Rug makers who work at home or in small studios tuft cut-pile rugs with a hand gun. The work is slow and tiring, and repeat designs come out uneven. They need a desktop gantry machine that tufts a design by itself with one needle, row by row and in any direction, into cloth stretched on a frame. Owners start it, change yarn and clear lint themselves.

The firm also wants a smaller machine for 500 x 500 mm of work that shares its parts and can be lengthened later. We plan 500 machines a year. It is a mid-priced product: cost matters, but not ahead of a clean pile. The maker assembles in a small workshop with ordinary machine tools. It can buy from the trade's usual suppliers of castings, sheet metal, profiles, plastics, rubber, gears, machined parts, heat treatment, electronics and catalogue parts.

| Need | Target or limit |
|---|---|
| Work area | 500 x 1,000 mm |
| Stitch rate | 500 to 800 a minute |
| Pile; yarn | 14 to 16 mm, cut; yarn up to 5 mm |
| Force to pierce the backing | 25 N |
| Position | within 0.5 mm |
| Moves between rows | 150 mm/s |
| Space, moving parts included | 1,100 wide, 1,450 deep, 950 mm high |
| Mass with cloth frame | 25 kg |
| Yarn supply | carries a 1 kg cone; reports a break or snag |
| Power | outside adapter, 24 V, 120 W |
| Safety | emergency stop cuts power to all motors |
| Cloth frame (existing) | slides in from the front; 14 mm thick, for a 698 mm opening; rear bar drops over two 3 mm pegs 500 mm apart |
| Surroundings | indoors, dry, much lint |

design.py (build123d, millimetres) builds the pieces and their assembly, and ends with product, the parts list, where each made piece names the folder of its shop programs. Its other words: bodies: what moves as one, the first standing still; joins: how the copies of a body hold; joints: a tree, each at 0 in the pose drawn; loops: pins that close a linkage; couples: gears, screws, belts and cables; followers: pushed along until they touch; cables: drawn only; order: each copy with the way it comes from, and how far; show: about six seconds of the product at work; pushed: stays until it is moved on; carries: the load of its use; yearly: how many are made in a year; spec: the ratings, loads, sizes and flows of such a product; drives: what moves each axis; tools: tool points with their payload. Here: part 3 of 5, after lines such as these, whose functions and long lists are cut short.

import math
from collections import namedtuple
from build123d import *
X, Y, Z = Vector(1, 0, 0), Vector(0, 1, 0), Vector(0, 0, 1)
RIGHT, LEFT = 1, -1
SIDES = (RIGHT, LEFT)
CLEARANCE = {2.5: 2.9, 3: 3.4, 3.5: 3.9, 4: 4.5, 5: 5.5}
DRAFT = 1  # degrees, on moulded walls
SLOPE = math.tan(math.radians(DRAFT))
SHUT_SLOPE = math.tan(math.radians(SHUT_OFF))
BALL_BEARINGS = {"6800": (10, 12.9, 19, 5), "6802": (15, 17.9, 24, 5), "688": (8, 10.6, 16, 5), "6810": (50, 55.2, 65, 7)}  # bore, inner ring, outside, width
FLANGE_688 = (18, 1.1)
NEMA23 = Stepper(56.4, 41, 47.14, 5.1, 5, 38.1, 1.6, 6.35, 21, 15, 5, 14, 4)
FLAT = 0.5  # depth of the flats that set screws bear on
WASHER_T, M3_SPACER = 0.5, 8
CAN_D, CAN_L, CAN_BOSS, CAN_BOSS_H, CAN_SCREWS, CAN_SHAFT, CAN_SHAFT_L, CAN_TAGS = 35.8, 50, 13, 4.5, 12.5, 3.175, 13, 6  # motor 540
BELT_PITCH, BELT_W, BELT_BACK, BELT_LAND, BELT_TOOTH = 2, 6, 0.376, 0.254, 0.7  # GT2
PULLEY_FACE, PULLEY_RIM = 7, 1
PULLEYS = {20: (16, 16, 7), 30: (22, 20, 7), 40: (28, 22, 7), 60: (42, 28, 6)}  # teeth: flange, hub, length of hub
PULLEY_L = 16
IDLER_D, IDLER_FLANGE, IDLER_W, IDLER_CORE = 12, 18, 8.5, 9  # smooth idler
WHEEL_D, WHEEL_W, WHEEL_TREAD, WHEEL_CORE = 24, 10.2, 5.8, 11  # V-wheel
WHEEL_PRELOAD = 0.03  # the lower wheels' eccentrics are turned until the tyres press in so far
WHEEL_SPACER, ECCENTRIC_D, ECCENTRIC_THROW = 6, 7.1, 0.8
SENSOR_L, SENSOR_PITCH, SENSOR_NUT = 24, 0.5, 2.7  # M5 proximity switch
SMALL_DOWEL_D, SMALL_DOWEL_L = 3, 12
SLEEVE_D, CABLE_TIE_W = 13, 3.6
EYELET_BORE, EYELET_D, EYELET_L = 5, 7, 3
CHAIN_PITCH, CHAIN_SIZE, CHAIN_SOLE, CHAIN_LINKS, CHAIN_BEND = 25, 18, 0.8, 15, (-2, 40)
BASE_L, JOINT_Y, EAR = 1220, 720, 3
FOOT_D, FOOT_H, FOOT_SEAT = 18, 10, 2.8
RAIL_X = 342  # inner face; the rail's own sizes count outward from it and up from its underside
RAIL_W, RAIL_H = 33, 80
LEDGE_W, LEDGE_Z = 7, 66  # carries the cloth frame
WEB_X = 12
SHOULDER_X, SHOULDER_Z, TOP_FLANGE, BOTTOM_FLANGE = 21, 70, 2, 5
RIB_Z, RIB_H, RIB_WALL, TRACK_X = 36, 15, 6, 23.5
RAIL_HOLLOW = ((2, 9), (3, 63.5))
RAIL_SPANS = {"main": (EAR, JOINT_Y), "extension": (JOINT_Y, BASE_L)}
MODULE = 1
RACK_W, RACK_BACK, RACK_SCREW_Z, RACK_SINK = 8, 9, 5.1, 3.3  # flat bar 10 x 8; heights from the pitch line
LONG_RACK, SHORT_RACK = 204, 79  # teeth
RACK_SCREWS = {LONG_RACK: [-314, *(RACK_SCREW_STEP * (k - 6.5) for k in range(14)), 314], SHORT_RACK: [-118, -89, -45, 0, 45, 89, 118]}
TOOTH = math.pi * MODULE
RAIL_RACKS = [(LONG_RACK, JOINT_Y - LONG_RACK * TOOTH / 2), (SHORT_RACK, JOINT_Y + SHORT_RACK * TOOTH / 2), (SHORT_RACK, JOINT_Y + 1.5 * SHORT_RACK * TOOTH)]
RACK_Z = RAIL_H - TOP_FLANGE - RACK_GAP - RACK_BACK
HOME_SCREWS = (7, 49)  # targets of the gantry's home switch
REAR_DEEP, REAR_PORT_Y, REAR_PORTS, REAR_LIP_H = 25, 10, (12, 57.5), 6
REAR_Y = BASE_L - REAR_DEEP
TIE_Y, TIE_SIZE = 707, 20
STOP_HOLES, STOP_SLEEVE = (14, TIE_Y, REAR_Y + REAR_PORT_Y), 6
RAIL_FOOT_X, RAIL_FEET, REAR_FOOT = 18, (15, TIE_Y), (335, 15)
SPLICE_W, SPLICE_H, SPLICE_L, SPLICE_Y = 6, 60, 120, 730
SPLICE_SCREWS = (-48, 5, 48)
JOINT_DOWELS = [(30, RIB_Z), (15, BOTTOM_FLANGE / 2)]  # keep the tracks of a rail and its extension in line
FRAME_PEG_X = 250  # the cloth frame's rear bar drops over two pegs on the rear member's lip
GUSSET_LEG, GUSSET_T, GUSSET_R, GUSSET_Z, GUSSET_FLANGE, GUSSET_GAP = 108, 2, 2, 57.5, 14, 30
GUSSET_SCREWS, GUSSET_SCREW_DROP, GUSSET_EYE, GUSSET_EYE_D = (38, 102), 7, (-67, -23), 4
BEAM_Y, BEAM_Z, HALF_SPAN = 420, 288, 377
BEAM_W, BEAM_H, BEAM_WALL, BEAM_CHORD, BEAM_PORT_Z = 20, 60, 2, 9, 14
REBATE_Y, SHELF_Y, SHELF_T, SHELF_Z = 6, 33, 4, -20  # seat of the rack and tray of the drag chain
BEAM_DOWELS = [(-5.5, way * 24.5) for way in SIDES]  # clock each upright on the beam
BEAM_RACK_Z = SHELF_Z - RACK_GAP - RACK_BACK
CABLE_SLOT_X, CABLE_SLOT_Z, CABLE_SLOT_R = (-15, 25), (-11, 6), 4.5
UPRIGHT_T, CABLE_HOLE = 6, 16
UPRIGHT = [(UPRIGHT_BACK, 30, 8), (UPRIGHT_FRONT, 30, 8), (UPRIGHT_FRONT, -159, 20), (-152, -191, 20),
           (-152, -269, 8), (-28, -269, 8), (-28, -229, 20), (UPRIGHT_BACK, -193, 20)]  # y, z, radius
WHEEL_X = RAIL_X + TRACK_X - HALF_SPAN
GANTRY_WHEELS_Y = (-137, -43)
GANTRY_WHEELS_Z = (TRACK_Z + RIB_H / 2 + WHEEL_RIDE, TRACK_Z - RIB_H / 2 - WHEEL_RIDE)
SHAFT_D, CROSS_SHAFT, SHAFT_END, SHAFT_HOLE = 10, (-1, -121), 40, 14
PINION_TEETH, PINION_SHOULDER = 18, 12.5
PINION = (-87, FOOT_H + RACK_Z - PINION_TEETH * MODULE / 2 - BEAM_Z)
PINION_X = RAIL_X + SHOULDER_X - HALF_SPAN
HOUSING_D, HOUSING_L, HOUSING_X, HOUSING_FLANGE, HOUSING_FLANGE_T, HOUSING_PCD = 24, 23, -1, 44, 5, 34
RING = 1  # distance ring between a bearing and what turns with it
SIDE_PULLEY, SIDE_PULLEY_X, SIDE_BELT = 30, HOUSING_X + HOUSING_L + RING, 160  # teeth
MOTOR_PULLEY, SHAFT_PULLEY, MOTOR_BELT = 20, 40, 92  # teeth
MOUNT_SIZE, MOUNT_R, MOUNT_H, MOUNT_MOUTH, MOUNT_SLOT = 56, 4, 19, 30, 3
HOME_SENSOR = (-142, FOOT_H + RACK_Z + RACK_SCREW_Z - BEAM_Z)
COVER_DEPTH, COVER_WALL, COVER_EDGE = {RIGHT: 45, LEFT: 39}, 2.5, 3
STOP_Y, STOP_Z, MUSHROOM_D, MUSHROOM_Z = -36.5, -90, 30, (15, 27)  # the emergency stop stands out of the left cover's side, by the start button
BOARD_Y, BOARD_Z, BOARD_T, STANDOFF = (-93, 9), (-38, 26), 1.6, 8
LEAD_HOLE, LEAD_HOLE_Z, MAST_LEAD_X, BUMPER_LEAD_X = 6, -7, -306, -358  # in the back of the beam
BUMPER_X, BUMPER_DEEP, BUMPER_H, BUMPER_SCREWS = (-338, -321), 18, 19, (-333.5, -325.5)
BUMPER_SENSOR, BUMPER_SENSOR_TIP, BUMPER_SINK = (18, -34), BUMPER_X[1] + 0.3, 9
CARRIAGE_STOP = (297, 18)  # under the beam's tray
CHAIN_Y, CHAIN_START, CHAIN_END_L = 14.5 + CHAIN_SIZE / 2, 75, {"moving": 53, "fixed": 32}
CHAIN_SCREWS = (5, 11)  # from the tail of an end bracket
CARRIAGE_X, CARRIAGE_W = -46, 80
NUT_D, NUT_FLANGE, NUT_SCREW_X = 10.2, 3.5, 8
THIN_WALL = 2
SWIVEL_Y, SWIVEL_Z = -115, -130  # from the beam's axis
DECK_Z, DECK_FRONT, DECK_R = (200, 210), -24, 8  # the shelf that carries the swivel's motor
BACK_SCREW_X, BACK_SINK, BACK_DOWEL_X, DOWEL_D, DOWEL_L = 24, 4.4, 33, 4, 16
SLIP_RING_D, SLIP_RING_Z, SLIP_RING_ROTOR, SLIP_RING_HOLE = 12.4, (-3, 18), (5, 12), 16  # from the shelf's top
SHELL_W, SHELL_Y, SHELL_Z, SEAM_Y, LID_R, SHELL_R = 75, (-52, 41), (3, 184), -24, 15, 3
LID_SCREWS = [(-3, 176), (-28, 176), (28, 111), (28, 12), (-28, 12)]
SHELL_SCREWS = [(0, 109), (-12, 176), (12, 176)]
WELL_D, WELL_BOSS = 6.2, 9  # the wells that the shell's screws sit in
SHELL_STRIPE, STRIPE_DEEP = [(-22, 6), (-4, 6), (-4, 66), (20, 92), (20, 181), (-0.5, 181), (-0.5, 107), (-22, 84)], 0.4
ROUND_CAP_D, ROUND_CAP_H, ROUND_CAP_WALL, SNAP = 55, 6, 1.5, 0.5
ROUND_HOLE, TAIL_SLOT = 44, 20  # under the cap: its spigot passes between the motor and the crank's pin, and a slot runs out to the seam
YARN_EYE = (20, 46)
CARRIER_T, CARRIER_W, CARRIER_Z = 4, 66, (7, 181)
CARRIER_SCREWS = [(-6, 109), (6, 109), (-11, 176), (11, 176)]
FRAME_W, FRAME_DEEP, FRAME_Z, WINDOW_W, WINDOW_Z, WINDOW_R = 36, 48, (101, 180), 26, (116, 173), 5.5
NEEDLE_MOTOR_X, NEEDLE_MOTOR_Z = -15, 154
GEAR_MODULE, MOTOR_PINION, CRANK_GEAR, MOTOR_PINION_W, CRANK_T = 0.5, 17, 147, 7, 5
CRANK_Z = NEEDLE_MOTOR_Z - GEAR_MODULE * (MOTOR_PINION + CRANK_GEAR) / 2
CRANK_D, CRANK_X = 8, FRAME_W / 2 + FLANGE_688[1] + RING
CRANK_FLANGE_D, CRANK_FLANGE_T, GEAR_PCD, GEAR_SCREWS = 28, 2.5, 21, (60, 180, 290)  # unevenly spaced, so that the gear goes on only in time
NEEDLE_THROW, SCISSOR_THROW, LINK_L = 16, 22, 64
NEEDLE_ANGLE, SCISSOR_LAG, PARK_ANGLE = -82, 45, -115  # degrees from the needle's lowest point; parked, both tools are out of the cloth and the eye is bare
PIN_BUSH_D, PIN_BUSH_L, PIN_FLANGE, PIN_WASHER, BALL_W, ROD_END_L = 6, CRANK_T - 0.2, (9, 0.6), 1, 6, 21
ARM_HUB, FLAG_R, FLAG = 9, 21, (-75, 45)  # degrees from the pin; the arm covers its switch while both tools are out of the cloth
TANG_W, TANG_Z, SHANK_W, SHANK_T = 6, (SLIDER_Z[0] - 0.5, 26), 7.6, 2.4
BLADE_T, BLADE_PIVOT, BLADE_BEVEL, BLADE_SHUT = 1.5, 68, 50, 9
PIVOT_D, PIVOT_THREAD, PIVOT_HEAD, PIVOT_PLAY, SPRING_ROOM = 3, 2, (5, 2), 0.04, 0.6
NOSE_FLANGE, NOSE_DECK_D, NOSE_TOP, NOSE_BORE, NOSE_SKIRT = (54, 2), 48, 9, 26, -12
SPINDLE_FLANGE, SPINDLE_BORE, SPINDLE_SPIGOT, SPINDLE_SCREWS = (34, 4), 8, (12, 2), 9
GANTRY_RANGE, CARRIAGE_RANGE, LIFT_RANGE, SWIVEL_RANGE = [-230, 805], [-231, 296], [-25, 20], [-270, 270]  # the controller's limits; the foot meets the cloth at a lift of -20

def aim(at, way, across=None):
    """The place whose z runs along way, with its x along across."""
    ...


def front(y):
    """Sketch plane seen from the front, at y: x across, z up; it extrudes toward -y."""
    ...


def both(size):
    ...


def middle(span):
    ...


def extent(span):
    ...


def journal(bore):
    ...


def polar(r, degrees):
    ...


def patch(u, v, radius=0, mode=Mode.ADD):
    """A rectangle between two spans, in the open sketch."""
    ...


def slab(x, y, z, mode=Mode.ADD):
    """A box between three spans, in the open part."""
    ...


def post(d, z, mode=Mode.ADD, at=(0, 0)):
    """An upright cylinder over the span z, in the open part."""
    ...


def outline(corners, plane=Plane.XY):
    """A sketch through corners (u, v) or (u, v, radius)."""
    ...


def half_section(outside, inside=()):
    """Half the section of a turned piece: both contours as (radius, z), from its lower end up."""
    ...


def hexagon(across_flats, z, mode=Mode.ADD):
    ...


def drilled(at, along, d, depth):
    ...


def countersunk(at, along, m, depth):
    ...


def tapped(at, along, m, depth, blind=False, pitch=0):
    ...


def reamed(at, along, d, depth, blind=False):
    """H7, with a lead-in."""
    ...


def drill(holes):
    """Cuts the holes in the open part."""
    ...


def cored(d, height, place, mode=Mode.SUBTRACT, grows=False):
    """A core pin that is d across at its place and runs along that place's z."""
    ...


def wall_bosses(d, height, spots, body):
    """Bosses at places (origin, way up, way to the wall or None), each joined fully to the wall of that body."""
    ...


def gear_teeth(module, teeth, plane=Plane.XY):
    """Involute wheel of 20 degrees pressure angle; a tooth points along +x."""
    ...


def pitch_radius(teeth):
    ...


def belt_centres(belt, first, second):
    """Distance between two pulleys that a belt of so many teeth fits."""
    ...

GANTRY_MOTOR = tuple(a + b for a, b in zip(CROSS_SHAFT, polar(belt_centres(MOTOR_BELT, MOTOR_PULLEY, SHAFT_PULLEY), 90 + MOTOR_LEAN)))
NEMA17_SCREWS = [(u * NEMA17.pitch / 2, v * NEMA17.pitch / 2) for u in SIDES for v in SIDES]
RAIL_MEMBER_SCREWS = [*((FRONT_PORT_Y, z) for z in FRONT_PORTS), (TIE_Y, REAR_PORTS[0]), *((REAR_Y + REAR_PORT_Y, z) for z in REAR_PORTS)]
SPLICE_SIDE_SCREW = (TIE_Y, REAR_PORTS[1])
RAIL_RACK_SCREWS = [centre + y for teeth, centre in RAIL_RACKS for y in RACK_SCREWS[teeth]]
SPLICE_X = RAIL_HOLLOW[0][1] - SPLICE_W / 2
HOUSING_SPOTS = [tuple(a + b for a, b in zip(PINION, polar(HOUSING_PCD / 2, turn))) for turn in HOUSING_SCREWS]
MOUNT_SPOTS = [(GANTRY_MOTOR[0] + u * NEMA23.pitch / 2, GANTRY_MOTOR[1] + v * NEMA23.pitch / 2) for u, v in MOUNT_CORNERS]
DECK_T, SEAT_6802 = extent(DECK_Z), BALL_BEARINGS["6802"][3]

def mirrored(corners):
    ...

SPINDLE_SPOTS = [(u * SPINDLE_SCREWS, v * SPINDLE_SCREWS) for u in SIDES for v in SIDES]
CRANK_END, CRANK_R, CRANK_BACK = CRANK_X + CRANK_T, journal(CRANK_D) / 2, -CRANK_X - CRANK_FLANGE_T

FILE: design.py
CRANK_SHOULDER = BALL_BEARINGS["688"][1] / 2
CRANK_SHAFT = [(CRANK_R - 0.5, -CRANK_END), (CRANK_R, 0.5 - CRANK_END), (CRANK_R, CRANK_BACK), (CRANK_FLANGE_D / 2, CRANK_BACK), (CRANK_FLANGE_D / 2, -CRANK_X),
               (CRANK_SHOULDER, -CRANK_X), (CRANK_SHOULDER, RING - CRANK_X), (CRANK_R, RING - CRANK_X), (CRANK_R, CRANK_END - 0.5), (CRANK_R - 0.5, CRANK_END)]
CRANK_FLAT = (CRANK_X - 0.5, CRANK_END)
CRANK_SHAFT_HOLES = [tapped((*polar(GEAR_PCD / 2, turn - SCISSOR_LAG - 180), CRANK_BACK), Z, 3, CRANK_FLANGE_T) for turn in GEAR_SCREWS]


def make_crank_shaft():
    """The flange for the gear and the flat for the arm fix the scissors' lag"""
    with BuildPart() as shaft:
        revolve(half_section(CRANK_SHAFT), Axis.Z)
        slab((CRANK_D / 2 - FLAT, CRANK_D), both(CRANK_D), CRANK_FLAT, Mode.SUBTRACT)
        drill(CRANK_SHAFT_HOLES)
    return shaft.part


GEAR_RECESS = CRANK_FLANGE_D + 0.4
CRANK_GEAR_HOLES = [reamed((0, 0, CRANK_T), -Z, CRANK_D + 0.03, CRANK_T)._replace(lead=0), reamed((SCISSOR_THROW, 0, CRANK_T), -Z, PIN_BUSH_D - 0.03, CRANK_T),
                    *(countersunk((*polar(GEAR_PCD / 2, -turn), CRANK_T), -Z, 3, CRANK_T - CRANK_FLANGE_T) for turn in GEAR_SCREWS)]


def make_crank_gear():
    """It is the scissors' crank too"""
    with BuildPart() as gear:
        extrude(gear_teeth(GEAR_MODULE, CRANK_GEAR), CRANK_T, dir=Z)
        post(GEAR_RECESS, (0, CRANK_FLANGE_T), Mode.SUBTRACT)
        drill(CRANK_GEAR_HOLES)
    return gear.part


MOTOR_PINION_HOLES = [reamed((0, 0, MOTOR_PINION_W), -Z, CAN_SHAFT - 0.025, MOTOR_PINION_W)]


def make_motor_pinion():
    """Pressed on the needle motor's shaft"""
    with BuildPart() as pinion:
        extrude(gear_teeth(GEAR_MODULE, MOTOR_PINION), MOTOR_PINION_W, dir=Z)
        drill(MOTOR_PINION_HOLES)
    return pinion.part


CRANK_ARM_HOLES = [reamed((0, 0, CRANK_T), -Z, CRANK_D, CRANK_T), tapped((-NEEDLE_THROW, 0, CRANK_T), -Z, 3, CRANK_T), tapped((ARM_HUB, 0, CRANK_T / 2), -X, 3, ARM_HUB - 3)]


def crank_arm_blank():
    with BuildSketch() as blank:
        Circle(FLAG_R)
        add(outline([(0, 0), *(polar(2 * FLAG_R, 180 + turn) for turn in (FLAG[0], 0, FLAG[1]))]), mode=Mode.INTERSECT)
        Circle(ARM_HUB)
    return blank.sketch


def make_crank_arm():
    """The needle's crank"""
    with BuildPart() as arm:
        extrude(crank_arm_blank(), CRANK_T)
        drill(CRANK_ARM_HOLES)
    return arm.part


PIN_BUSH = [(PIN_FLANGE[0] / 2, -PIN_FLANGE[1]), (PIN_FLANGE[0] / 2, 0), (PIN_BUSH_D / 2, 0), (PIN_BUSH_D / 2, PIN_BUSH_L - 0.5), (PIN_BUSH_D / 2 - 0.5, PIN_BUSH_L)]
PIN_BUSH_HOLES = [tapped((0, 0, PIN_BUSH_L), -Z, 3, PIN_BUSH_L + PIN_FLANGE[1])]


def make_pin_bush():
    """Shorter than the gear is thick, so that the rod end's screw clamps the gear"""
    with BuildPart() as bush:
        revolve(half_section(PIN_BUSH), Axis.Z)
        drill(PIN_BUSH_HOLES)
    return bush.part


SPINDLE_R, SPINDLE_L = journal(BALL_BEARINGS["6802"][0]) / 2, DECK_Z[0] + SEAT_6802 - FRAME_Z[1]
SPINDLE = [(SPINDLE_SPIGOT[0] / 2 - 0.4, -SPINDLE_SPIGOT[1]), (SPINDLE_SPIGOT[0] / 2 - 0.01, 0.4 - SPINDLE_SPIGOT[1]), (SPINDLE_SPIGOT[0] / 2 - 0.01, 0), (SPINDLE_FLANGE[0] / 2, 0),
           (SPINDLE_FLANGE[0] / 2, SPINDLE_FLANGE[1]), (SPINDLE_R, SPINDLE_FLANGE[1]), (SPINDLE_R, SPINDLE_L - 0.5), (SPINDLE_R - 0.5, SPINDLE_L)]
SPINDLE_HOLES = [reamed((0, 0, SPINDLE_L), -Z, SPINDLE_BORE, SPINDLE_L + SPINDLE_SPIGOT[1]),
                 *(countersunk((x, y, SPINDLE_FLANGE[1]), -Z, 3, SPINDLE_FLANGE[1]) for x, y in SPINDLE_SPOTS)]


def make_spindle():
    with BuildPart() as spindle:
        revolve(half_section(SPINDLE), Axis.Z)
        drill(SPINDLE_HOLES)
    return spindle.part


CARRIER_HOLES = [*(countersunk((x, z, CARRIER_T), -Z, 3, CARRIER_T) for x, z in CARRIER_SCREWS), *(tapped((x, z, CARRIER_T), -Z, 3, CARRIER_T) for x, z in LID_SCREWS)]


def carrier_blank():
    with BuildSketch() as blank:
        patch(both(CARRIER_W), CARRIER_Z, 3)
        patch((-CARRIER_W, -FRAME_W / 2 - 0.5), (CRANK_Z - 32, CRANK_Z + 32), 3, Mode.SUBTRACT)  # the gear and its link swing through here
        patch(both(FRAME_W), (22, CRANK_Z - 37), 4, Mode.SUBTRACT)  # for oil and a brush
        patch(both(WINDOW_W - 4), (WINDOW_Z[0] + 5, WINDOW_Z[1] - 5), 4, Mode.SUBTRACT)
    return blank.sketch


def make_shell_carrier():
    """The lid is screwed to it"""
    with BuildPart() as carrier:
        extrude(carrier_blank(), CARRIER_T)
        drill(CARRIER_HOLES)
    return carrier.part

def shell_body(way, wall=0):
    """The outside of the head's shell (way 1) or lid (way -1), or with wall the room in it."""
    reach = (SHELL_Y[1] - SEAM_Y if way > 0 else SEAM_Y - SHELL_Y[0]) - wall
    with BuildPart() as body:
        with BuildSketch(front(SEAM_Y)):
            patch(both(SHELL_W - 2 * wall), (SHELL_Z[0] + wall, SHELL_Z[1] - wall))
        extrude(amount=-way * reach, taper=DRAFT)
        fillet(body.faces().sort_by(Axis.Y)[-(way > 0)].edges().filter_by(Axis.Z), (SHELL_R + 1 if way > 0 else LID_R) - wall)
        ends = [body.faces().sort_by(Axis.Z)[k].edges() for k in (0, -1)]
        fillet([edge for end in ends for edge in end if abs(edge.center().Y - SEAM_Y) > 1], SHELL_R - wall)
    return body.part


def on_shell_wall(side, y, z):
    """A point on the shell's drafted side, and the way out of it."""
    return Vector(side * (SHELL_W / 2 - (y - SEAM_Y) * SLOPE), y, z), Vector(side, SLOPE, 0).normalized()


def screw_wells(spots, floor_y, way):
    """Bosses from the floor out to the wall, hollowed from outside for a screw's head."""
    reach = abs(SHELL_Y[way > 0] - floor_y)
    wall = lambda z: Z if z > SHELL_Z[1] - 10 else -Z if z < SHELL_Z[0] + 10 else None
    bosses = wall_bosses(WELL_BOSS, reach, [((x, floor_y, z), Y * way, wall(z)) for x, z in spots], shell_body(way, THIN_WALL / 2))
    with BuildPart() as wells:
        for x, z in spots:
            cored(WELL_D, reach, aim((x, floor_y + way * THIN_WALL, z), Y * way), Mode.ADD, grows=True)
            with Locations(aim((x, floor_y, z), Y * way)):
                Cylinder(CLEARANCE[3] / 2, THIN_WALL, align=(Align.CENTER, Align.CENTER, Align.MIN))
    return bosses, wells.part


ROUND_CAP_PLACE = aim(*on_shell_wall(RIGHT, 0, NEEDLE_MOTOR_Z))
YARN_EYE_PLACE = aim(*on_shell_wall(LEFT, *YARN_EYE))
SHELL_HOLES = [drilled(YARN_EYE_PLACE.position - X * 0.1, X, EYELET_D + 0.2, THIN_WALL + 0.3)]


def shell_notches():
    """The shell slides on from behind, round the nose and the spindle."""
    with BuildPart() as notches:
        for d, z in ((NOSE_DECK_D, SHELL_Z[0]), (SPINDLE_FLANGE[0], SHELL_Z[1])):
            r = d / 2 + 0.3
            side = [(r - SEAM_Y * SHUT_SLOPE, SEAM_Y), (r - r * SHUT_SLOPE, r, r - 0.2)]
            extrude(outline([*side, *mirrored(side)], Plane.XY.offset(z)), 2 * THIN_WALL, both=True)
    return notches.part


def make_head_shell(drilled_out=True):
    bosses, wells = screw_wells(SHELL_SCREWS, FRAME_DEEP / 2, 1)
    with BuildPart() as shell:
        add(shell_body(1))
        add(shell_body(1, THIN_WALL), mode=Mode.SUBTRACT)
        add(bosses)
        add(wells, mode=Mode.SUBTRACT)
        add(shell_notches(), mode=Mode.SUBTRACT)
        at, out = on_shell_wall(RIGHT, 0, 0)
        extrude(outline(SHELL_STRIPE, Plane(at, out.cross(-Z), out)), -STRIPE_DEEP, mode=Mode.SUBTRACT)
        with Locations(ROUND_CAP_PLACE):  # the motor's tail stands out here
            Cylinder(ROUND_HOLE / 2, 2 * THIN_WALL + 0.2, mode=Mode.SUBTRACT)
        slab((SHELL_W / 2 - 2 * THIN_WALL, SHELL_W / 2), (SEAM_Y, 0), [NEEDLE_MOTOR_Z + z for z in both(TAIL_SLOT)], Mode.SUBTRACT)  # the shell slides on over the tail and its leads
        if drilled_out:
            drill(SHELL_HOLES)
    return shell.part


def make_head_lid():
    bosses, wells = screw_wells(LID_SCREWS, SEAM_Y - CARRIER_T, -1)
    with BuildPart() as lid:
        add(shell_body(-1))
        add(shell_body(-1, THIN_WALL), mode=Mode.SUBTRACT)
        add(bosses)
        add(wells, mode=Mode.SUBTRACT)
    return lid.part


def round_cap_contours():
    r, spigot, catch = ROUND_CAP_D / 2, ROUND_HOLE / 2 - 0.1, -THIN_WALL - 0.1
    inner, skirt, end, ceiling = spigot - ROUND_CAP_WALL, r - ROUND_CAP_WALL, catch - 2, ROUND_CAP_H - ROUND_CAP_WALL
    bead = [(spigot - 0.3, end), (spigot + SNAP, catch - SNAP - 0.2), (spigot + SNAP, catch - SNAP), (spigot, catch)]
    groove = [(spigot, 0), (spigot + ceiling * SLOPE, ceiling, 0.8), (skirt - ceiling * SLOPE, ceiling, 0.8), (skirt, 0)]  # keeps the walls even
    outside = [*bead, *groove, (r, 0), (r - ROUND_CAP_H * SLOPE, ROUND_CAP_H, 1.5), (0, ROUND_CAP_H)]
    inside = [(0, ceiling), (inner, ceiling, 0.8), (inner + 0.15, end)]
    return outside, inside, groove


def make_round_cap():
    """A soft plug over the needle motor's tail; its bead has a ramp each way, so that a thumb puts it in and takes it out."""
    outside, inside, _ = round_cap_contours()
    with BuildPart() as cap:
        revolve(outline(outside + inside, Plane.XZ), Axis.Z)
    return cap.part


# ================================================================ bought parts
SCREW_HEADS = {"Cap": {2.5: (4.5, 2.5), 3: (5.5, 3), 4: (7, 4), 5: (8.5, 5)}, "Button": {2.5: (4.7, 1.4), 3: (5.7, 1.65), 4: (7.6, 2.2), 5: (9.5, 2.75)},
               "Countersunk": {3: (6.72, 1.86)}, "Tapping": {2.9: (5.5, 2.4), 3.5: (6.9, 2.6)}}  # diameter, height
HEX_KEYS = {2.5: 2, 3: 2.5, 4: 3, 5: 4}


def make_screw(kind, m, length):
    r, tip = m / 2, 0.12 * m
    shank = [(r - tip, -length), (r, tip - length)]
    with BuildPart() as screw:
        if kind == "Set":
            revolve(half_section([*shank, (r, 0)]), Axis.Z)
            hexagon(m / 2, (-m / 2, 0), Mode.SUBTRACT)
        else:
            wide, high = SCREW_HEADS[kind][m]
            contour = {"Cap": [*shank, (r, 0), (wide / 2, 0), (wide / 2, 0.9 * high), (wide / 2 - 0.1 * high, high)],
                       "Button": [*shank, (r, 0), (wide / 2, 0), (wide / 2, 0.15 * high), (0.45 * wide, 0.4 * high), (0.34 * wide, 0.78 * high), (0.2 * wide, high)],
                       "Countersunk": [*shank, (r, -high), (wide / 2, 0)],
                       "Tapping": [(0.3, -length), (r, 2.3 - length), (r, 0), (wide / 2, 0), (wide / 2, 0.58 * high), (0.33 * wide, high)]}[kind]
            revolve(half_section(contour), Axis.Z)
            top = contour[-1][1]
            if kind == "Tapping":
                for spans in ((both(2.6), both(0.7)), (both(0.7), both(2.6))):
                    slab(*spans, (top - 1.2, top), Mode.SUBTRACT)
            else:
                hexagon(HEX_KEYS[m] * (1 if kind == "Cap" else 0.78), (top - 0.55 * high, top), Mode.SUBTRACT)
    return screw.part


def make_nut(m, across_flats, high, collar=0):
    with BuildPart() as nut:
        hexagon(across_flats, (0, high))
        if collar:
            revolve(half_section([(0.47 * across_flats, high), (0.4 * across_flats, high + collar)]), Axis.Z)
        post(m, (0, high + collar), Mode.SUBTRACT)
    return nut.part


def make_sleeve(bore, outside, length):
    """Spacers, distance rings and washers."""
    with BuildPart() as sleeve:
        post(outside, (0, length))
        post(bore, (0, length), Mode.SUBTRACT)
    return sleeve.part


def make_pin(d, length, low=0):
    """Dowels, guide rods, threaded rods and magnets."""
    edge = min(0.1 * d, 0.5)
    with BuildPart() as pin:
        revolve(half_section([(d / 2 - edge, low), (d / 2, low + edge), (d / 2, low + length - edge), (d / 2 - edge, low + length)]), Axis.Z)
    return pin.part


def make_pivot_screw():
    """Its shoulder seats on z = 0, on the moving blade, and leaves the wave washer room to spring."""
    (wide, high), r, under = PIVOT_HEAD, PIVOT_THREAD / 2, SHANK_T + SPRING_ROOM
    with BuildPart() as screw:
        revolve(half_section([(r - 0.1, -BLADE_T), (r, 0.1 - BLADE_T), (r, 0), (PIVOT_D / 2, 0), (PIVOT_D / 2, under), (wide / 2, under), (wide / 2, under + high - 0.2), (wide / 2 - 0.2, under + high)]), Axis.Z)
        hexagon(2, (under + high - 1.2, under + high), Mode.SUBTRACT)
    return screw.part


def make_foot():
    with BuildPart() as foot:
        revolve(outline([(2.15, 0), (2.15, -FOOT_SEAT), (4.5, -FOOT_SEAT), (4.5, -FOOT_H), (FOOT_D / 2 - 1.5, -FOOT_H, 1.5), (FOOT_D / 2, 0)], Plane.XZ), Axis.Z)
    return foot.part


RACEWAY, RING_EDGE = (1.8, 0.5), 0.25  # width and depth; chamfer


def make_inner_ring(size):
    bore, ring, _, width = BALL_BEARINGS[size]
    r, track = ring / 2, [width / 2 + z for z in both(RACEWAY[0] + 0.04)]
    with BuildPart() as inner:
        revolve(half_section([(r, 0), (r, track[0]), (r - RACEWAY[1], track[0]), (r - RACEWAY[1], track[1]), (r, track[1]), (r, width)],
                             [(bore / 2 + RING_EDGE, 0), (bore / 2, RING_EDGE), (bore / 2, width - RING_EDGE), (bore / 2 + RING_EDGE, width)]), Axis.Z)
    return inner.part


def make_outer_ring(size):
    """With its balls and shields; the 688 has a flange on z = 0."""
    _, ring, outside, width = BALL_BEARINGS[size]
    gap, lip, r = ring / 2 + 0.05, outside / 2 - 0.27 * (outside - BALL_BEARINGS[size][0]) / 2, outside / 2
    rim = [(FLANGE_688[0] / 2, 0), (FLANGE_688[0] / 2, FLANGE_688[1]), (r, FLANGE_688[1])] if size == "688" else [(r - RING_EDGE, 0), (r, RING_EDGE)]
    low, high = [width / 2 + z for z in both(RACEWAY[0])]
    balls = [(gap, low), (gap - RACEWAY[1], low), (gap - RACEWAY[1], high), (gap, high)]
    with BuildPart() as outer:
        revolve(half_section([*rim, (r, width - RING_EDGE), (r - RING_EDGE, width)], [(lip, 0), (lip, 0.3), (gap, 0.3), *balls, (gap, width - 0.3), (lip, width - 0.3), (lip, width)]), Axis.Z)
    return outer.part


def make_ball_bush(rod, outside, length):
    r = outside / 2
    with BuildPart() as bush:
        revolve(half_section([(r - 0.3, 0), (r, 0.3), (r, length - 0.3), (r - 0.3, length)], [(rod / 2 + 0.02, 0), (rod / 2 + 0.02, length)]), Axis.Z)
        for z in (3.25, length - 4.35):  # grooves for retaining rings
            revolve(half_section([(r, z), (r, z + 1.1)], [(r - 0.35, z), (r - 0.35, z + 1.1)]), Axis.Z, mode=Mode.SUBTRACT)
    return bush.part


def make_lead_nut():
    """Its flange seats on z = 0."""
    with BuildPart() as nut:
        with BuildSketch():
            Circle(11)
            Rectangle(22, 12.5, mode=Mode.INTERSECT)
            with Locations((NUT_SCREW_X, 0), (-NUT_SCREW_X, 0)):
                Circle(1.75, mode=Mode.SUBTRACT)
        extrude(amount=-NUT_FLANGE)
        post(NUT_D, (-NUT_FLANGE - 1.5, 10))
        post(8.1, (-NUT_FLANGE - 1.5, 10), Mode.SUBTRACT)
    return nut.part


def make_wheel_tyre():
    r, side, core = WHEEL_D / 2 + WHEEL_PRELOAD, WHEEL_W / 2, 4.3
    shoulder = r - (WHEEL_W - WHEEL_TREAD) / 2
    with BuildPart() as tyre:
        revolve(half_section([(shoulder, -side), (r, -WHEEL_TREAD / 2), (r, WHEEL_TREAD / 2), (shoulder, side)],
                             [(8, -side), (8, 0.4 - side), (core, 0.4 - side), (core, -1.55), (core + 1.2, -1.55), (core + 1.2, 1.55), (core, 1.55), (core, side - 0.4), (8, side - 0.4), (8, side)]), Axis.Z)
    return tyre.part


def make_wheel_core():
    with BuildPart() as core:
        post(8.5, both(WHEEL_CORE))
        post(10.9, both(3))
        post(5, both(WHEEL_CORE), Mode.SUBTRACT)
    return core.part


def make_idler():
    r, flange, side, face = IDLER_D / 2, IDLER_FLANGE / 2, IDLER_W / 2, PULLEY_FACE / 2
    with BuildPart() as idler:
        revolve(half_section([(flange, -side), (flange, -face), (r, -face), (r, face), (flange, face), (flange, side)],
                             [(2.55, -side), (2.55, -1.05), (3.55, -1.05), (3.55, 1.05), (2.55, 1.05), (2.55, side)]), Axis.Z)
    return idler.part


def make_idler_core():
    with BuildPart() as core:
        post(5, both(IDLER_CORE))
        post(7, both(2))
        post(3, both(IDLER_CORE), Mode.SUBTRACT)
    return core.part


def make_eccentric():
    """The bolt runs along z; the collar that turns in the plate lies off it along x."""
    with BuildPart() as eccentric:
        with Locations((ECCENTRIC_THROW, 0)):
            with BuildSketch():
                RegularPolygon(5, 6, major_radius=False)
        extrude(amount=1 - WHEEL_SPACER)
        post(8, (-WHEEL_SPACER, 0))
        post(ECCENTRIC_D, (0, 2.5), at=(ECCENTRIC_THROW, 0))
        post(5.05, (-WHEEL_SPACER, 2.5), Mode.SUBTRACT)
    return eccentric.part


def stepper_section(motor, z, relieved=True):
    with BuildSketch(Plane.XY.offset(z)) as section:
        Rectangle(motor.side, motor.side)
        chamfer(section.vertices(), motor.corner)
        if relieved and motor is NEMA23:  # room for the heads of its screws
            with PolarLocations(motor.pitch / math.sqrt(2) + 10, 4, 45):
                SlotCenterToCenter(20, 9.6, mode=Mode.SUBTRACT)
    return section.sketch


def make_stepper_caps(motor):
    """The flange lies on z = 0, the shaft points up, the leads leave at -y."""
    with BuildPart() as caps:
        extrude(stepper_section(motor, 0, False), -motor.front)
        extrude(stepper_section(motor, -motor.length), motor.rear)
        post(motor.pilot, (0, motor.pilot_h))
        post(motor.shaft + 0.2, (1 - motor.front, motor.pilot_h), Mode.SUBTRACT)
        post(motor.shaft + 2, (-motor.length, 2 - motor.length), Mode.SUBTRACT)
        for u, v in NEMA17_SCREWS:
            post(motor.hole, (-motor.deep, 0), Mode.SUBTRACT, (math.copysign(motor.pitch / 2, u), math.copysign(motor.pitch / 2, v)))
    return caps.part


def make_stepper_stator(motor):
    with BuildPart() as stator:
        extrude(stepper_section(motor, -motor.front), motor.front + motor.rear - motor.length)
    return stator.part


def make_stepper_shaft(motor):
    r = motor.shaft / 2
    with BuildPart() as shaft:
        revolve(half_section([(r, 1.2 - motor.front), (r, motor.shaft_l - 0.3), (r - 0.3, motor.shaft_l)]), Axis.Z)
        slab(both(motor.shaft), (r - FLAT, r), (motor.shaft_l - motor.flat_l, motor.shaft_l), Mode.SUBTRACT)
    return shaft.part


PLUG = (12, 4, 6)


def plug_z(motor):
    return -motor.length / 2 if motor is NEMA23 else motor.rear / 2 - motor.length


def make_stepper_plug(motor):
    """The keyed socket and plug of its four leads."""
    with BuildPart() as plug:
        slab(both(PLUG[0]), (-motor.side / 2 - PLUG[1], -motor.side / 2), (plug_z(motor) - PLUG[2] / 2, plug_z(motor) + PLUG[2] / 2))
    return plug.part


def make_needle_motor():
    r, cap = CAN_D / 2, 7 - CAN_L
    with BuildPart() as motor:
        revolve(half_section([(CAN_BOSS / 2, -CAN_L - 3), (CAN_BOSS / 2, -CAN_L), (r - 0.5, -CAN_L), (r - 0.5, cap), (r, cap), (r, 0, 0.9), (CAN_BOSS / 2, 0), (CAN_BOSS / 2, CAN_BOSS_H)]), Axis.Z)
        post(CAN_SHAFT + 0.04, (-CAN_BOSS_H - 1, CAN_BOSS_H), Mode.SUBTRACT)
        for way in SIDES:
            slab((way * 11.6, way * 12), both(3.6), (-CAN_L - CAN_TAGS, -CAN_L))
            post(3, (-4, 0), Mode.SUBTRACT, (way * CAN_SCREWS, 0))
            slab(both(12.5), (way * (r - 2), way * r), (-18, -6), Mode.SUBTRACT)  # cooling windows
    return motor.part


def make_pulley(teeth, bore, flanged=True):
    """The hub's end lies on z = 0; its set screws point along x and y. A belt is hooked into a flanged pulley, and slid on to its plain mate."""
    flange, hub, hub_l = PULLEYS[teeth]
    r, face = pitch_radius(teeth) - BELT_LAND, (hub_l + PULLEY_RIM, hub_l + PULLEY_RIM + PULLEY_FACE) if flanged else (hub_l, PULLEY_L)
    with BuildPart() as pulley:
        post(hub, (0, hub_l))
        for z in (hub_l, face[1]) if flanged else ():
            post(flange, (z, z + PULLEY_RIM))
        with BuildSketch(Plane.XY.offset(face[0])):
            Circle(r)
            with PolarLocations(r - 0.15, teeth):
                Circle(0.62, mode=Mode.SUBTRACT)
        extrude(amount=extent(face))
        post(bore, (0, PULLEY_L), Mode.SUBTRACT)
        drill([drilled((0, 0, hub_l / 2), way, 3, hub / 2) for way in (X, Y)])
    return pulley.part


def make_belt(teeth, first, second):
    """Round a pulley at the origin and one further along x."""
    r1, r2, centres = pitch_radius(first), pitch_radius(second), belt_centres(teeth, first, second)
    lean = math.asin((r1 - r2) / centres)
    run, wrap = centres * math.cos(lean), r2 * (math.pi - 2 * lean)

    def spot(s, h):
        """So far along the loop from the top of the first pulley, and h outside the pitch line."""
        if s < run:
            return (r1 + h) * math.sin(lean) + s * math.cos(lean), (r1 + h) * math.cos(lean) - s * math.sin(lean)
        if s < run + wrap:
            x, y = polar(r2 + h, math.degrees(math.pi / 2 - lean - (s - run) / r2))
            return centres + x, y
        if s < 2 * run + wrap:
            x, y = spot(2 * run + wrap - s - 1e-9, h)
            return x, -y
        return polar(r1 + h, math.degrees(lean - math.pi / 2 - (s - 2 * run - wrap) / r1))

    tooth = [(-0.62, -BELT_LAND), (-0.3, -BELT_LAND - BELT_TOOTH), (0.3, -BELT_LAND - BELT_TOOTH), (0.62, -BELT_LAND)]
    top = [spot(0, BELT_BACK), spot(run, BELT_BACK)]
    with BuildPart() as belt:
        with BuildSketch():
            with Locations((centres, 0)):
                Circle(r2 + BELT_BACK)
            Circle(r1 + BELT_BACK)
            add(outline([*top, *[(x, -y) for x, y in top[::-1]]]))
            add(outline([spot((k + 0.5) * BELT_PITCH + s, h) for k in range(teeth) for s, h in tooth]), mode=Mode.SUBTRACT)
        extrude(amount=BELT_W / 2, both=True)
    return belt.part


def make_rod_end():
    """The ball's axis is y; the shank hangs down."""
    with BuildPart() as end:
        Cylinder(6, 4.5, rotation=(90, 0, 0))
        post(6.5, (-ROD_END_L, -5))
        hexagon(7, (-ROD_END_L, 3 - ROD_END_L))
        post(3, (-ROD_END_L, 10 - ROD_END_L), Mode.SUBTRACT)
        Sphere(4, mode=Mode.SUBTRACT)
    return end.part


def make_rod_end_ball():
    with BuildPart() as ball:
        Sphere(3.97)
        Box(8, BALL_W, 8, mode=Mode.INTERSECT)
        Cylinder(1.5, BALL_W, rotation=(90, 0, 0), mode=Mode.SUBTRACT)
    return ball.part


def make_slip_ring_stator():
    """Without a flange, so that the shelf's bearing passes over it."""
    with BuildPart() as stator:
        post(SLIP_RING_D, SLIP_RING_Z)
        post(SLIP_RING_ROTOR[0] + 0.1, (SLIP_RING_Z[0], 2), Mode.SUBTRACT)
    return stator.part


def make_connector(size, half):
    """A wire-to-wire socket or its plug, mated along x and keyed by a rib; the socket's back lies on z = 0."""
    length, wide, high = size
    way, mode = (-1, Mode.SUBTRACT) if half == "socket" else (1, Mode.ADD)
    with BuildPart() as connector:
        slab((0, way * length / 2), both(wide), (0 if half == "socket" else 0.5, high))
        slab((-length / 4, 0), both(wide - 2), (1, high - 2), mode)
        slab((-length / 4, 0), (0, 1), (high - 2, high - 1), mode)
    return connector.part


def make_eyelet():
    with BuildPart() as eyelet:
        revolve(outline([(EYELET_BORE / 2, 1, 0.6), (EYELET_BORE / 2, -EYELET_L, 0.5), (EYELET_D / 2, -EYELET_L), (EYELET_D / 2, 0), (4.5, 0), (4.5, 1, 0.6)], Plane.XZ), Axis.Z)
    return eyelet.part


def make_cable_bush(hole, length, grips=0):
    """Rubber, a little larger than its hole; the flange lies on z = 0."""
    r, bore = hole / 2 + 0.02, grips / 2 - 0.02 if grips else hole / 2 - 1
    with BuildPart() as bush:
        revolve(half_section([(r, -length), (r, 0), (r + 1.2, 0), (r + 1.2, 1)], [(bore, -length), (bore, 1)]), Axis.Z)
    return bush.part


def make_slot_grommet():
    """Lines the beam's cable slot; drawn in its place on the beam."""
    grown = lambda span, by: (span[0] - by, span[1] + by)
    with BuildPart() as grommet:
        for by, y, depth, mode in ((0.02, BEAM_W / 2, BEAM_WALL, Mode.ADD), (1.2, BEAM_W / 2 + 1, 1, Mode.ADD), (-1, BEAM_W / 2 + 1, BEAM_WALL + 1, Mode.SUBTRACT)):
            with BuildSketch(front(y)):
                patch(grown(CABLE_SLOT_X, by), grown(CABLE_SLOT_Z, by), CABLE_SLOT_R + by)
            extrude(amount=depth, mode=mode)
    return grommet.part


def make_cable_tie():
    """Drawn tight round the sleeve, which it keeps in the motor cover."""
    r = SLEEVE_D / 2
    with BuildPart() as tie:
        post(SLEEVE_D + 2.4, (0, CABLE_TIE_W))
        slab(both(4.5), (r, r + 4.5), (0, CABLE_TIE_W + 1))
        post(SLEEVE_D, (0, CABLE_TIE_W + 1), Mode.SUBTRACT)
    return tie.part


def make_panel_fitting(head, barrel, mouth, key=0):
    """A socket or push button; head and barrel are (diameter, length) before and behind the panel's face."""
    with BuildPart() as fitting:
        revolve(half_section([(barrel[0] / 2, -barrel[1]), (barrel[0] / 2, 0), (head[0] / 2, 0), (head[0] / 2, head[1] - 0.5), (head[0] / 2 - 0.5, head[1])]), Axis.Z)
        with BuildSketch(Plane.XY.offset(head[1])):
            RectangleRounded(mouth[0], mouth[1], min(mouth[:2]) / 2 - 0.01)
        extrude(amount=-mouth[2], mode=Mode.SUBTRACT)
        if key:
            post(mouth[0] - 0.5, (0, head[1] + key))
        for way in SIDES:  # solder tags
            slab((way * barrel[0] / 4 - 0.25, way * barrel[0] / 4 + 0.25), both(2.5), (-barrel[1] - TAG_L, -barrel[1]))
    return fitting.part


TAG_L = 4.5
FITTINGS = {"power": ((12, 7), (12, 9), (9.6, 9.6, 6)), "usb": ((14, 2), (12, 12), (8.6, 2.8, 7)), "stop": ((20, 5), (16, 28), (13, 13, 1), MUSHROOM_Z[0] - 5),
            "button": ((11, 1.2), (8, 14), (9.4, 9.4, 0.6), 0.6)}  # head, barrel, mouth, key
SOCKET_FLANGE = (15, 2)
FITTING_NUTS = {"power": (14, 2), "usb": (14, 3), "stop": (19, 4), "button": (11, 2)}


def make_power_socket():
    """GX12. It goes in from behind the wall; its nut and the plug's ring share the thread of its nose"""
    with BuildPart() as socket:
        add(make_panel_fitting(*FITTINGS["power"]))
        post(SOCKET_FLANGE[0], (-COVER_WALL - SOCKET_FLANGE[1], -COVER_WALL))
    return socket.part


def make_stop_switch():
    (low, high), r = MUSHROOM_Z, MUSHROOM_D / 2
    with BuildPart() as switch:
        add(make_panel_fitting(*FITTINGS["stop"]))
        revolve(outline([(0, low), (r, low, 1), (r, high, 6), (0, high)], Plane.XZ), Axis.Z)
    return switch.part


def make_lamp():
    with BuildPart() as lamp:
        revolve(half_section([(1.9, 0), (1.9, 1), (1.5, 1), (1.5, 5.2, 1.4)]), Axis.Z)
        for way in SIDES:
            slab((way, way * 1.5), both(0.5), (-4, 0))
    return lamp.part


CHAIN_PLATE, CHAIN_PIN, CHAIN_BARS = 1.5, 5, (8, 17)


def chain_plates(x, inner, reach):
    """The two side plates of a joint at x, which reach back to the link's middle; the inner ones carry its pins."""
    h, way = CHAIN_SIZE / 2, math.copysign(1, x - reach)
    face = h - (CHAIN_PLATE + 0.1 if inner else 0)
    for y in (face, CHAIN_PLATE - face):
        with BuildSketch(front(y)) as plate:
            add(outline([(reach, -h), (x + way * 2, -h), (x + way * 9, -2.5), (x + way * 9, 2.5), (x + way * 2, h), (reach, h)]))
            if not inner:
                with Locations((x, 0)):
                    Circle(CHAIN_PIN / 2 + 0.05, mode=Mode.SUBTRACT)
        extrude(plate.sketch, CHAIN_PLATE)
    for side in SIDES if inner else ():
        with Locations((x, side * (face + 0.5), 0)):
            Cylinder(CHAIN_PIN / 2, 1, rotation=(90, 0, 0))


def chain_tube(walls, bars, roof=True):
    h = CHAIN_SIZE / 2
    for side in SIDES:
        slab(walls, (side * (h - 2 * CHAIN_PLATE - 0.1), side * h), (-h, h))
        if roof or side < 0:
            slab(bars, both(CHAIN_SIZE - 2 * CHAIN_PLATE - 0.2), (side * (h - CHAIN_PLATE), side * h))


def make_chain_link():
    with BuildPart() as link:
        chain_tube((10, CHAIN_PITCH - 10), CHAIN_BARS)
        chain_plates(0, True, 10)
        chain_plates(CHAIN_PITCH, False, CHAIN_PITCH - 10)
    return link.part


def make_chain_end(kind):
    """Its joint is at the origin, its tail toward -x."""
    tail, h = -CHAIN_END_L[kind], CHAIN_SIZE / 2
    with BuildPart() as end:
        chain_tube((tail + 15, -10), (tail, -8), roof=False)
        if kind == "moving":
            chain_tube((tail + 18, -10), (tail + 18, -8))
        chain_plates(0, kind == "fixed", -10)
        slab((tail, -12), both(CHAIN_SIZE - 2 * CHAIN_PLATE - 0.2), (-h - CHAIN_SOLE, -h))
        drill([drilled((tail + x, 0, -h - CHAIN_SOLE), Z, 3.2, CHAIN_PLATE + CHAIN_SOLE) for x in CHAIN_SCREWS])
    return end.part


def make_standoff():
    with BuildPart() as standoff:
        hexagon(5.5, (0, STANDOFF))
        post(3, (-6, 0))
        post(3, (STANDOFF - 6, STANDOFF), Mode.SUBTRACT)
    return standoff.part


# ================================================================ where each copy stands, and the order in which it is put there
GANTRY = Vector(0, BEAM_Y, BEAM_Z)
CARRIAGE = GANTRY + X * CARRIAGE_X
HEAD = CARRIAGE + (0, SWIVEL_Y, SWIVEL_Z)
HAND = {RIGHT: "Right", LEFT: "Left"}
places, screw_sizes, bodies, joins, joints, loops, couples = {}, {}, {"base": []}, [], [], [], []


def put(piece, place, body):
    """Adds a copy of the piece to a body, and gives its name."""
    places.setdefault(piece, []).append(place if isinstance(place, Location) else Pos(place))
    copy = f"{piece}-{len(places[piece])}"
    bodies.setdefault(body, []).append(copy)
    return copy


def listed(v):
    return [round(value, 3) for value in Vector(v)]


def axis_of(place):
    return Plane(place).z_dir


def step(copies, way=None, travel=None):
    copies = [copies] if isinstance(copies, str) else list(copies)
    return {"put": copies, "from": listed(way), "travel": travel} if way else {"put": copies}


def group(name, steps, way=None, travel=None, path=None):
    """What is built aside, and then put as one."""
    return [{"group": name, "steps": steps}, {"put": [f"@{name}"], "path": [listed(move) for move in path]} if path else step(f"@{name}", way, travel)]


# Set screws, the wheels' axles in the lift housing and all screws inside the head go in with medium thread locker
def screws(kind, m, length, body, spots, out, sunk=0):
    """Screws whose heads bear at the spots and face out."""
    piece = f"Tapping screw {m}x{length}" if kind == "Tapping" else f"{kind} screw M{m}x{length}"
    screw_sizes[piece] = (kind, m, length)
    return step([put(piece, aim(spot, out), body) for spot in spots], out, length + sunk + 2)


def grubs(m, length, body, tips, out, sunk=0):
    """Set screws whose tips bear at the spots."""
    return screws("Set", m, length, body, [tip + out * length for tip in tips], out, sunk)


def hinge(name, on, at, axis, **more):
    joints.append({"name": name, "type": "hinge", "on": on, "moves": name, "at": listed(at), "axis": listed(axis), **more})


def slide(name, on, at, axis, travel):
    joints.append({"name": name, "type": "slide", "on": on, "moves": name, "at": listed(at), "axis": listed(axis), "range": travel})


def bearing(size, place, still, turning, seat):
    """Both rings; the outer one is pressed into its seat, and the shaft slides through the inner one."""
    rings = [put(f"Bearing {size} outer ring", place, still), put(f"Bearing {size} inner ring", place, turning)]
    joins.append([rings[0], seat, "press"])
    return rings


def stepper(motor, place, body, rotor):
    size = "NEMA 23" if motor is NEMA23 else "NEMA 17"
    hinge(rotor, body, place.position, axis_of(place))
    return [*(put(f"{size} {part}", place, body) for part in ("caps", "stator", "plug")), put(f"{size} shaft", place, rotor)]


def washered(length, body, seats, out):
    """M3 screws on washers, for a motor that is shifted to tighten its belt."""
    return [step([put("Washer M3", aim(seat, out), body) for seat in seats], out, 8), screws("Button", 3, length, body, [seat + out * WASHER_T for seat in seats], out)]


def dowels(piece, spots, out, seat, body, depth):
    """Pins that are pressed into their seat; the spots are their inner ends."""
    pins = [put(piece, aim(spot, out), body) for spot in spots]
    joins.extend([pin, seat, "press"] for pin in pins)
    return step(pins, out, depth + 2)


def connector(name, place, body, seat):
    """A mated plug and socket; the socket sticks to its seat by an adhesive pad."""
    halves = [put(f"{name} {half}", place, body) for half in ("socket", "plug")]
    joins.append([halves[0], seat, "glue"])
    return step(halves, Z, 15)


def pulley(teeth, bore, place, body, way, flat=False, second=True, kind=""):
    """A pulley and its set screws, the first of them on the shaft's flat if it has one there."""
    plane, copy = Plane(place), put(f"Pulley {teeth} bore {bore}{kind}", place, body)
    centre = plane.origin + plane.z_dir * (PULLEYS[teeth][2] / 2)
    length = 6 if teeth > 30 else 4
    steps = [step(copy, way, 26), grubs(3, length, body, [centre + plane.x_dir * (bore / 2 - FLAT * flat)], plane.x_dir)]
    if second:
        steps.append(grubs(3, length, body, [centre + plane.y_dir * (bore / 2)], plane.y_dir))
    return copy, steps


def belt(teeth, first, second, at, toward, axis, body, follower, driver):
    """follower and driver are each a joint and its pulley."""
    copy = put(f"Belt {teeth * BELT_PITCH}", aim(at, axis, (toward - at).normalized()), body)
    couples.append({"follows": follower[0], "drive": driver[0], "between": [follower[1], driver[1]], "belt": copy})
    return {"put": [copy], "in_place": "wound"}  # the belt is endless, and is hooked over its pulleys by hand


def v_wheel(at, axis, body, rail):
    name = f"wheel {len(places.get('V-wheel tyre', [])) + 1}"
    hinge(name, body, at, axis)
    wheel = [put("V-wheel tyre", aim(at, axis), name), put("V-wheel core", aim(at, axis), body)]
    couples.append({"follows": name, "drive": body, "between": [wheel[0], rail], "friction": True})  # it only rolls along; a gantry wheel runs on over the extension
    return wheel


def sensor(tip, looks, nut_at, nut_way, body, piece="Proximity switch", tail_first=False):
    """An M5 switch and its lock nut."""
    return [step(put(piece, aim(tip, looks), body), looks if tail_first else -looks, SENSOR_L + 8), step(put("Sensor nut", aim(nut_at, nut_way), body), nut_way, SENSOR_L - 4)]


def bushes(piece, spots, out, wall):
    copies = [put(piece, aim(spot, out), "gantry") for spot in spots]
    joins.extend([copy, wall, "press"] for copy in copies)
    return step(copies, out, 10)


def rack_phase(along, first_gap, teeth, runs):
    """The way that a tooth points, on a pinion under a rack."""
    lean = ((first_gap - along + TOOTH / 2) % TOOTH - TOOTH / 2) / (teeth * MODULE / 2)
    return runs * math.sin(lean) + Z * math.cos(lean)


def rail_point(side, x, y, z):
    return Vector(side * (RAIL_X + x), y, FOOT_H + z)


def upright_point(side, x, y, z):
    return GANTRY + (side * (HALF_SPAN + x), y, z)


def build_base():
    rail = lambda side, span, name: put(f"{HAND[side]} {name}", rail_point(side, 0, RAIL_SPANS[span][0], 0), "base")
    steps = [step(rail(RIGHT, "main", "rail")), step(put("Front member", Z * FOOT_H, "base"), -Y, 30),
             step(put("Middle tie", Vector(0, TIE_Y, FOOT_H + REAR_PORTS[0]), "base"), Z, 90), step(rail(LEFT, "main", "rail"), -X, 50),
             step([put("Splice bar", rail_point(side, SPLICE_X, SPLICE_Y, RAIL_HOLLOW[1][0]), "base") for side in SIDES], Y, 60),
             *(dowels("Dowel 3x12", [rail_point(side, x, JOINT_Y - SMALL_DOWEL_L / 2, z) for x, z in JOINT_DOWELS], Y, f"{HAND[side]} rail-1", "base", SMALL_DOWEL_L / 2) for side in SIDES),
             step([rail(side, "extension", "extension") for side in SIDES], Y, 80), step(put("Rear member", Vector(0, REAR_Y, FOOT_H), "base"), Z, 90),
             dowels("Dowel 3x12", [Vector(side * FRAME_PEG_X, REAR_Y - LEDGE_W / 2, FOOT_H + LEDGE_Z - REAR_LIP_H) for side in SIDES], Z, "Rear member-1", "base", REAR_LIP_H),
             screws("Button", 3, 10, "base", [rail_point(side, SPLICE_X, SPLICE_Y + y, 0) for side in SIDES for y in SPLICE_SCREWS], -Z)]
    for side in SIDES:
        out = X * side
        heads = [rail_point(side, WEB_X, *spot) for spot in RAIL_MEMBER_SCREWS]
        steps += [step([put("Spacer 5x8x10", aim(head, -out), "base") for head in heads], out, WEB_X), screws("Button", 5, 25, "base", heads, out),
                  screws("Button", 5, 8, "base", [rail_point(side, WEB_X, *SPLICE_SIDE_SCREW)], out)]
        for teeth, y in RAIL_RACKS:
            steps.append(step(put("Long rack" if teeth == LONG_RACK else "Short rack", Pos(rail_point(side, SHOULDER_X, y, RACK_Z)) * Rot(0, 0, 90 - 90 * side), "base"), out, 20))
        steps.append(screws("Cap", 3, 12, "base", [rail_point(side, SHOULDER_X + RACK_W - RACK_SINK, y, RACK_Z + RACK_SCREW_Z) for y in RAIL_RACK_SCREWS], out))
    corner = rail_point(RIGHT, 0, REAR_Y, GUSSET_Z)
    feet = [*(rail_point(side, RAIL_FOOT_X, y, 0) for side in SIDES for y in RAIL_FEET), *(Vector(side * REAR_FOOT[0], REAR_Y + REAR_FOOT[1], FOOT_H) for side in SIDES)]
    return steps + [
        step([put("Spacer 3x6x8", aim(rail_point(RIGHT, SHOULDER_X, y, RACK_Z + RACK_SCREW_Z), X), "base") for y in HOME_SCREWS], X, 15),
        screws("Cap", 3, 14, "base", [rail_point(RIGHT, SHOULDER_X + M3_SPACER, y, RACK_Z + RACK_SCREW_Z) for y in HOME_SCREWS], X),
        step(put("Corner gusset", corner, "base"), -X - Y, 30),
        screws("Button", 3, 14, "base", [corner + (-GUSSET_T, -y, -GUSSET_SCREW_DROP) for y in GUSSET_SCREWS], -X),
        screws("Button", 3, 6, "base", [corner + (-x, -GUSSET_T, -GUSSET_SCREW_DROP) for x in GUSSET_SCREWS], -Y),
        step([put("Foot", spot, "base") for spot in feet], -Z, 12), screws("Button", 4, 8, "base", [spot - Z * FOOT_SEAT for spot in feet], -Z)]


def build_stops():
    steps = []
    for side, y in ((LEFT, STOP_HOLES[0]), (RIGHT, STOP_HOLES[-1])):
        spot, out = rail_point(side, RAIL_W, y, RIB_Z), X * side
        steps += [step(put("Spacer 5x8x6", aim(spot, out), "base"), out, 10), screws("Cap", 5, 12, "base", [spot + out * STOP_SLEEVE], out)]
    return steps

def build_gantry():
    """The beam between its uprights, on its wheels; it rolls on to the rails from behind."""
    slide("gantry", "base", GANTRY, Y, GANTRY_RANGE)
    hinge("cross shaft", "gantry", GANTRY + (0, *CROSS_SHAFT), X)
    rack_back = REBATE_Y + RACK_W - RACK_SINK
    steps = [step(put("Beam", GANTRY, "gantry")), step(put("Long rack", Pos(GANTRY + (0, REBATE_Y, BEAM_RACK_Z)) * Rot(0, 0, 90), "gantry"), -Z, 15),
             screws("Cap", 3, 12, "gantry", [GANTRY + (x, rack_back, BEAM_RACK_Z + RACK_SCREW_Z) for x in RACK_SCREWS[LONG_RACK]], Y),
             step(put("Bumper", GANTRY + (middle(BUMPER_X), REBATE_Y, SHELF_Z), "gantry"), -Z, 25),
             screws("Cap", 3, 16, "gantry", [GANTRY + (x, REBATE_Y + BUMPER_DEEP - BUMPER_SINK, BEAM_RACK_Z + RACK_SCREW_Z) for x in BUMPER_SCREWS], Y),
             *sensor(GANTRY + (BUMPER_SENSOR_TIP, *BUMPER_SENSOR), X, GANTRY + (BUMPER_X[0], *BUMPER_SENSOR), -X, "gantry"),
             step(put("Spacer 3x6x8", aim(GANTRY + (*CARRIAGE_STOP, SHELF_Z), -Z), "gantry"), -Z, 10),
             screws("Cap", 3, 12, "gantry", [GANTRY + (*CARRIAGE_STOP, SHELF_Z - M3_SPACER)], -Z)]
    leads = [(x, BEAM_W / 2, LEAD_HOLE_Z) for x in (MAST_LEAD_X, BUMPER_LEAD_X)]
    steps += [bushes("Lead bush", [GANTRY + spot for spot in leads], Y, "Beam-1"), bushes("Lead bush", [GANTRY + (BUMPER_LEAD_X, BUMPER_SENSOR[0], SHELF_Z)], -Z, "Beam-1"),
              step(put("Slot grommet", GANTRY, "gantry"), Y, 10)]
    joins.append(["Slot grommet-1", "Beam-1", "press"])
    for side in SIDES:
        out, spot = X * side, lambda x, y, z: upright_point(side, x, y, z)
        upright = put(f"{HAND[side]} upright", spot(0, 0, 0), "gantry")
        steps += [dowels("Dowel 4x16", [spot(UPRIGHT_T - DOWEL_L, *pin) for pin in BEAM_DOWELS], out, "Beam-1", "gantry", DOWEL_L - UPRIGHT_T),
                  step(upright, out, 20), screws("Cap", 5, 20, "gantry", [spot(UPRIGHT_T, 0, way * BEAM_PORT_Z) for way in SIDES], out),
                  bushes("Cable bush", [spot(UPRIGHT_T, 0, 0)], out, upright), step(bearing("6800", aim(spot(UPRIGHT_T, *CROSS_SHAFT), -out), "gantry", "cross shaft", upright), out, 10)]
        for z, spacer, length, stack in zip(GANTRY_WHEELS_Z, ("Spacer 5x8x6", "Spacer 5x10x6"), (30, 40), (0, WHEEL_SPACER)):
            axles = lambda x: [spot(x, y, z) for y in GANTRY_WHEELS_Y]
            if stack:  # the eccentrics lie outside, where a spanner turns them with the gantry on its rails and the cover off
                steps.append(step([put("Eccentric spacer", aim(axle, -out, Y), "gantry") for axle in axles(UPRIGHT_T)], out, 10))
            steps += [step([put(spacer, aim(axle, -out), "gantry") for axle in axles(0)], -out, 10),
                      *(step(v_wheel(axle, X, "gantry", f"{HAND[side]} rail-1"), -out, 15) for axle in axles(WHEEL_X)), screws("Button", 5, length, "gantry", axles(WHEEL_X - WHEEL_CORE / 2), -out),
                      step([put("Lock nut M5", aim(axle, out), "gantry") for axle in axles(UPRIGHT_T + stack)], out, 14)]
    steps.append(step(put("Cross shaft", aim(GANTRY + (0, *CROSS_SHAFT), X, Z), "cross shaft"), X, 2 * (HALF_SPAN + SHAFT_END)))
    steps += sensor(upright_point(RIGHT, -2, *HOME_SENSOR), -X, upright_point(RIGHT, UPRIGHT_T, *HOME_SENSOR), X, "gantry")
    return group("gantry", steps, Y, BASE_L - BEAM_Y - UPRIGHT[4][0] + 10)


def build_gantry_drive():
    """Motor, belt, cross shaft, a belt down each upright and a pinion under each rack."""
    steps, tooth = [], rack_phase(BEAM_Y + PINION[0], JOINT_Y, PINION_TEETH, Y)
    belt_plane = PULLEYS[SIDE_PULLEY][2] + PULLEY_RIM + PULLEY_FACE / 2
    upper = lambda x: upright_point(RIGHT, x, *CROSS_SHAFT)
    steps.append(step(put("Ring 10x1", aim(upper(UPRIGHT_T), X), "cross shaft"), X, 40))
    steps.append(step(put("Ring 10x17", aim(upright_point(LEFT, UPRIGHT_T, *CROSS_SHAFT), -X), "cross shaft"), -X, 40))
    big, fitting = pulley(SHAFT_PULLEY, SHAFT_D, aim(upper(UPRIGHT_T + RING + PULLEY_L), -X, Z), "cross shaft", X, flat=True)
    steps += fitting
    face = upright_point(RIGHT, UPRIGHT_T + MOUNT_H, *GANTRY_MOTOR)
    motor = stepper(NEMA23, aim(face, -X, Y), "gantry", "gantry rotor")
    small, fitting = pulley(MOTOR_PULLEY, NEMA23.shaft, aim(face - X * 2, -X, Z), "gantry rotor", -X)
    steps.append(belt(MOTOR_BELT, MOTOR_PULLEY, SHAFT_PULLEY, face - X * (2 + belt_plane), upper(UPRIGHT_T + MOUNT_H - 2 - belt_plane), X, "gantry", ("gantry rotor", small), ("cross shaft", big)))
    steps += group("gantry motor", [step(motor), *fitting, step(put("Motor mount", aim(face - X * MOUNT_H, X, Y), "gantry"), -X, 25),
                                    screws("Cap", 4, 12, "gantry", [upright_point(RIGHT, UPRIGHT_T + MOUNT_H + NEMA23.front, *spot) for spot in MOUNT_SPOTS], X)], X, 50)
    steps.append(screws("Button", 4, 14, "gantry", [upright_point(RIGHT, 0, *spot) for spot in MOUNT_SPOTS], -X))
    for side in SIDES:
        out, name = X * side, f"{HAND[side].lower()} pinion"
        low, high = (lambda x: upright_point(side, x, *PINION)), (lambda x: upright_point(side, x, *CROSS_SHAFT))
        hinge(name, "gantry", low(0), X)
        housing, pinion = put("Pinion housing", aim(low(HOUSING_X), out, Z), "gantry"), put("Gantry pinion", aim(low(PINION_X), out, tooth), name)
        cartridge = [step(housing), step(bearing("6800", aim(low(HOUSING_X), out), "gantry", name, housing), -out, 8),
                     step(bearing("6800", aim(low(HOUSING_X + HOUSING_L), -out), "gantry", name, housing), out, 8), step(pinion, -out, 45),
                     step(put("Ring 10x1", aim(low(HOUSING_X + HOUSING_L), out), name), out, 20)]
        lower, fitting = pulley(SIDE_PULLEY, SHAFT_D, aim(low(SIDE_PULLEY_X), out, tooth), name, out, flat=True)
        steps += group(name, cartridge + fitting, out, 25)
        steps.append(screws("Cap", 4, 10, "gantry", [upright_point(side, UPRIGHT_T + HOUSING_FLANGE_T, *spot) for spot in HOUSING_SPOTS], out))
        top, fitting = pulley(SIDE_PULLEY, SHAFT_D, aim(high(SIDE_PULLEY_X), out, Z), "cross shaft", out, flat=True, kind=" plain")
        ends = [(name, lower), ("cross shaft", top)]
        if side == RIGHT:  # both pinions drive, each under a long rack and the two short ones that butt on to it
            couples.insert(0, {"follows": name, "drive": "gantry", "ratio": 360 / (PINION_TEETH * TOOTH), "between": [pinion, "Long rack-1"]})
            ends.reverse()
        steps += [*fitting, belt(SIDE_BELT, SIDE_PULLEY, SIDE_PULLEY, high(SIDE_PULLEY_X + belt_plane), low(SIDE_PULLEY_X + belt_plane), X, "gantry", *ends), *build_idler(side, top)]
    return steps
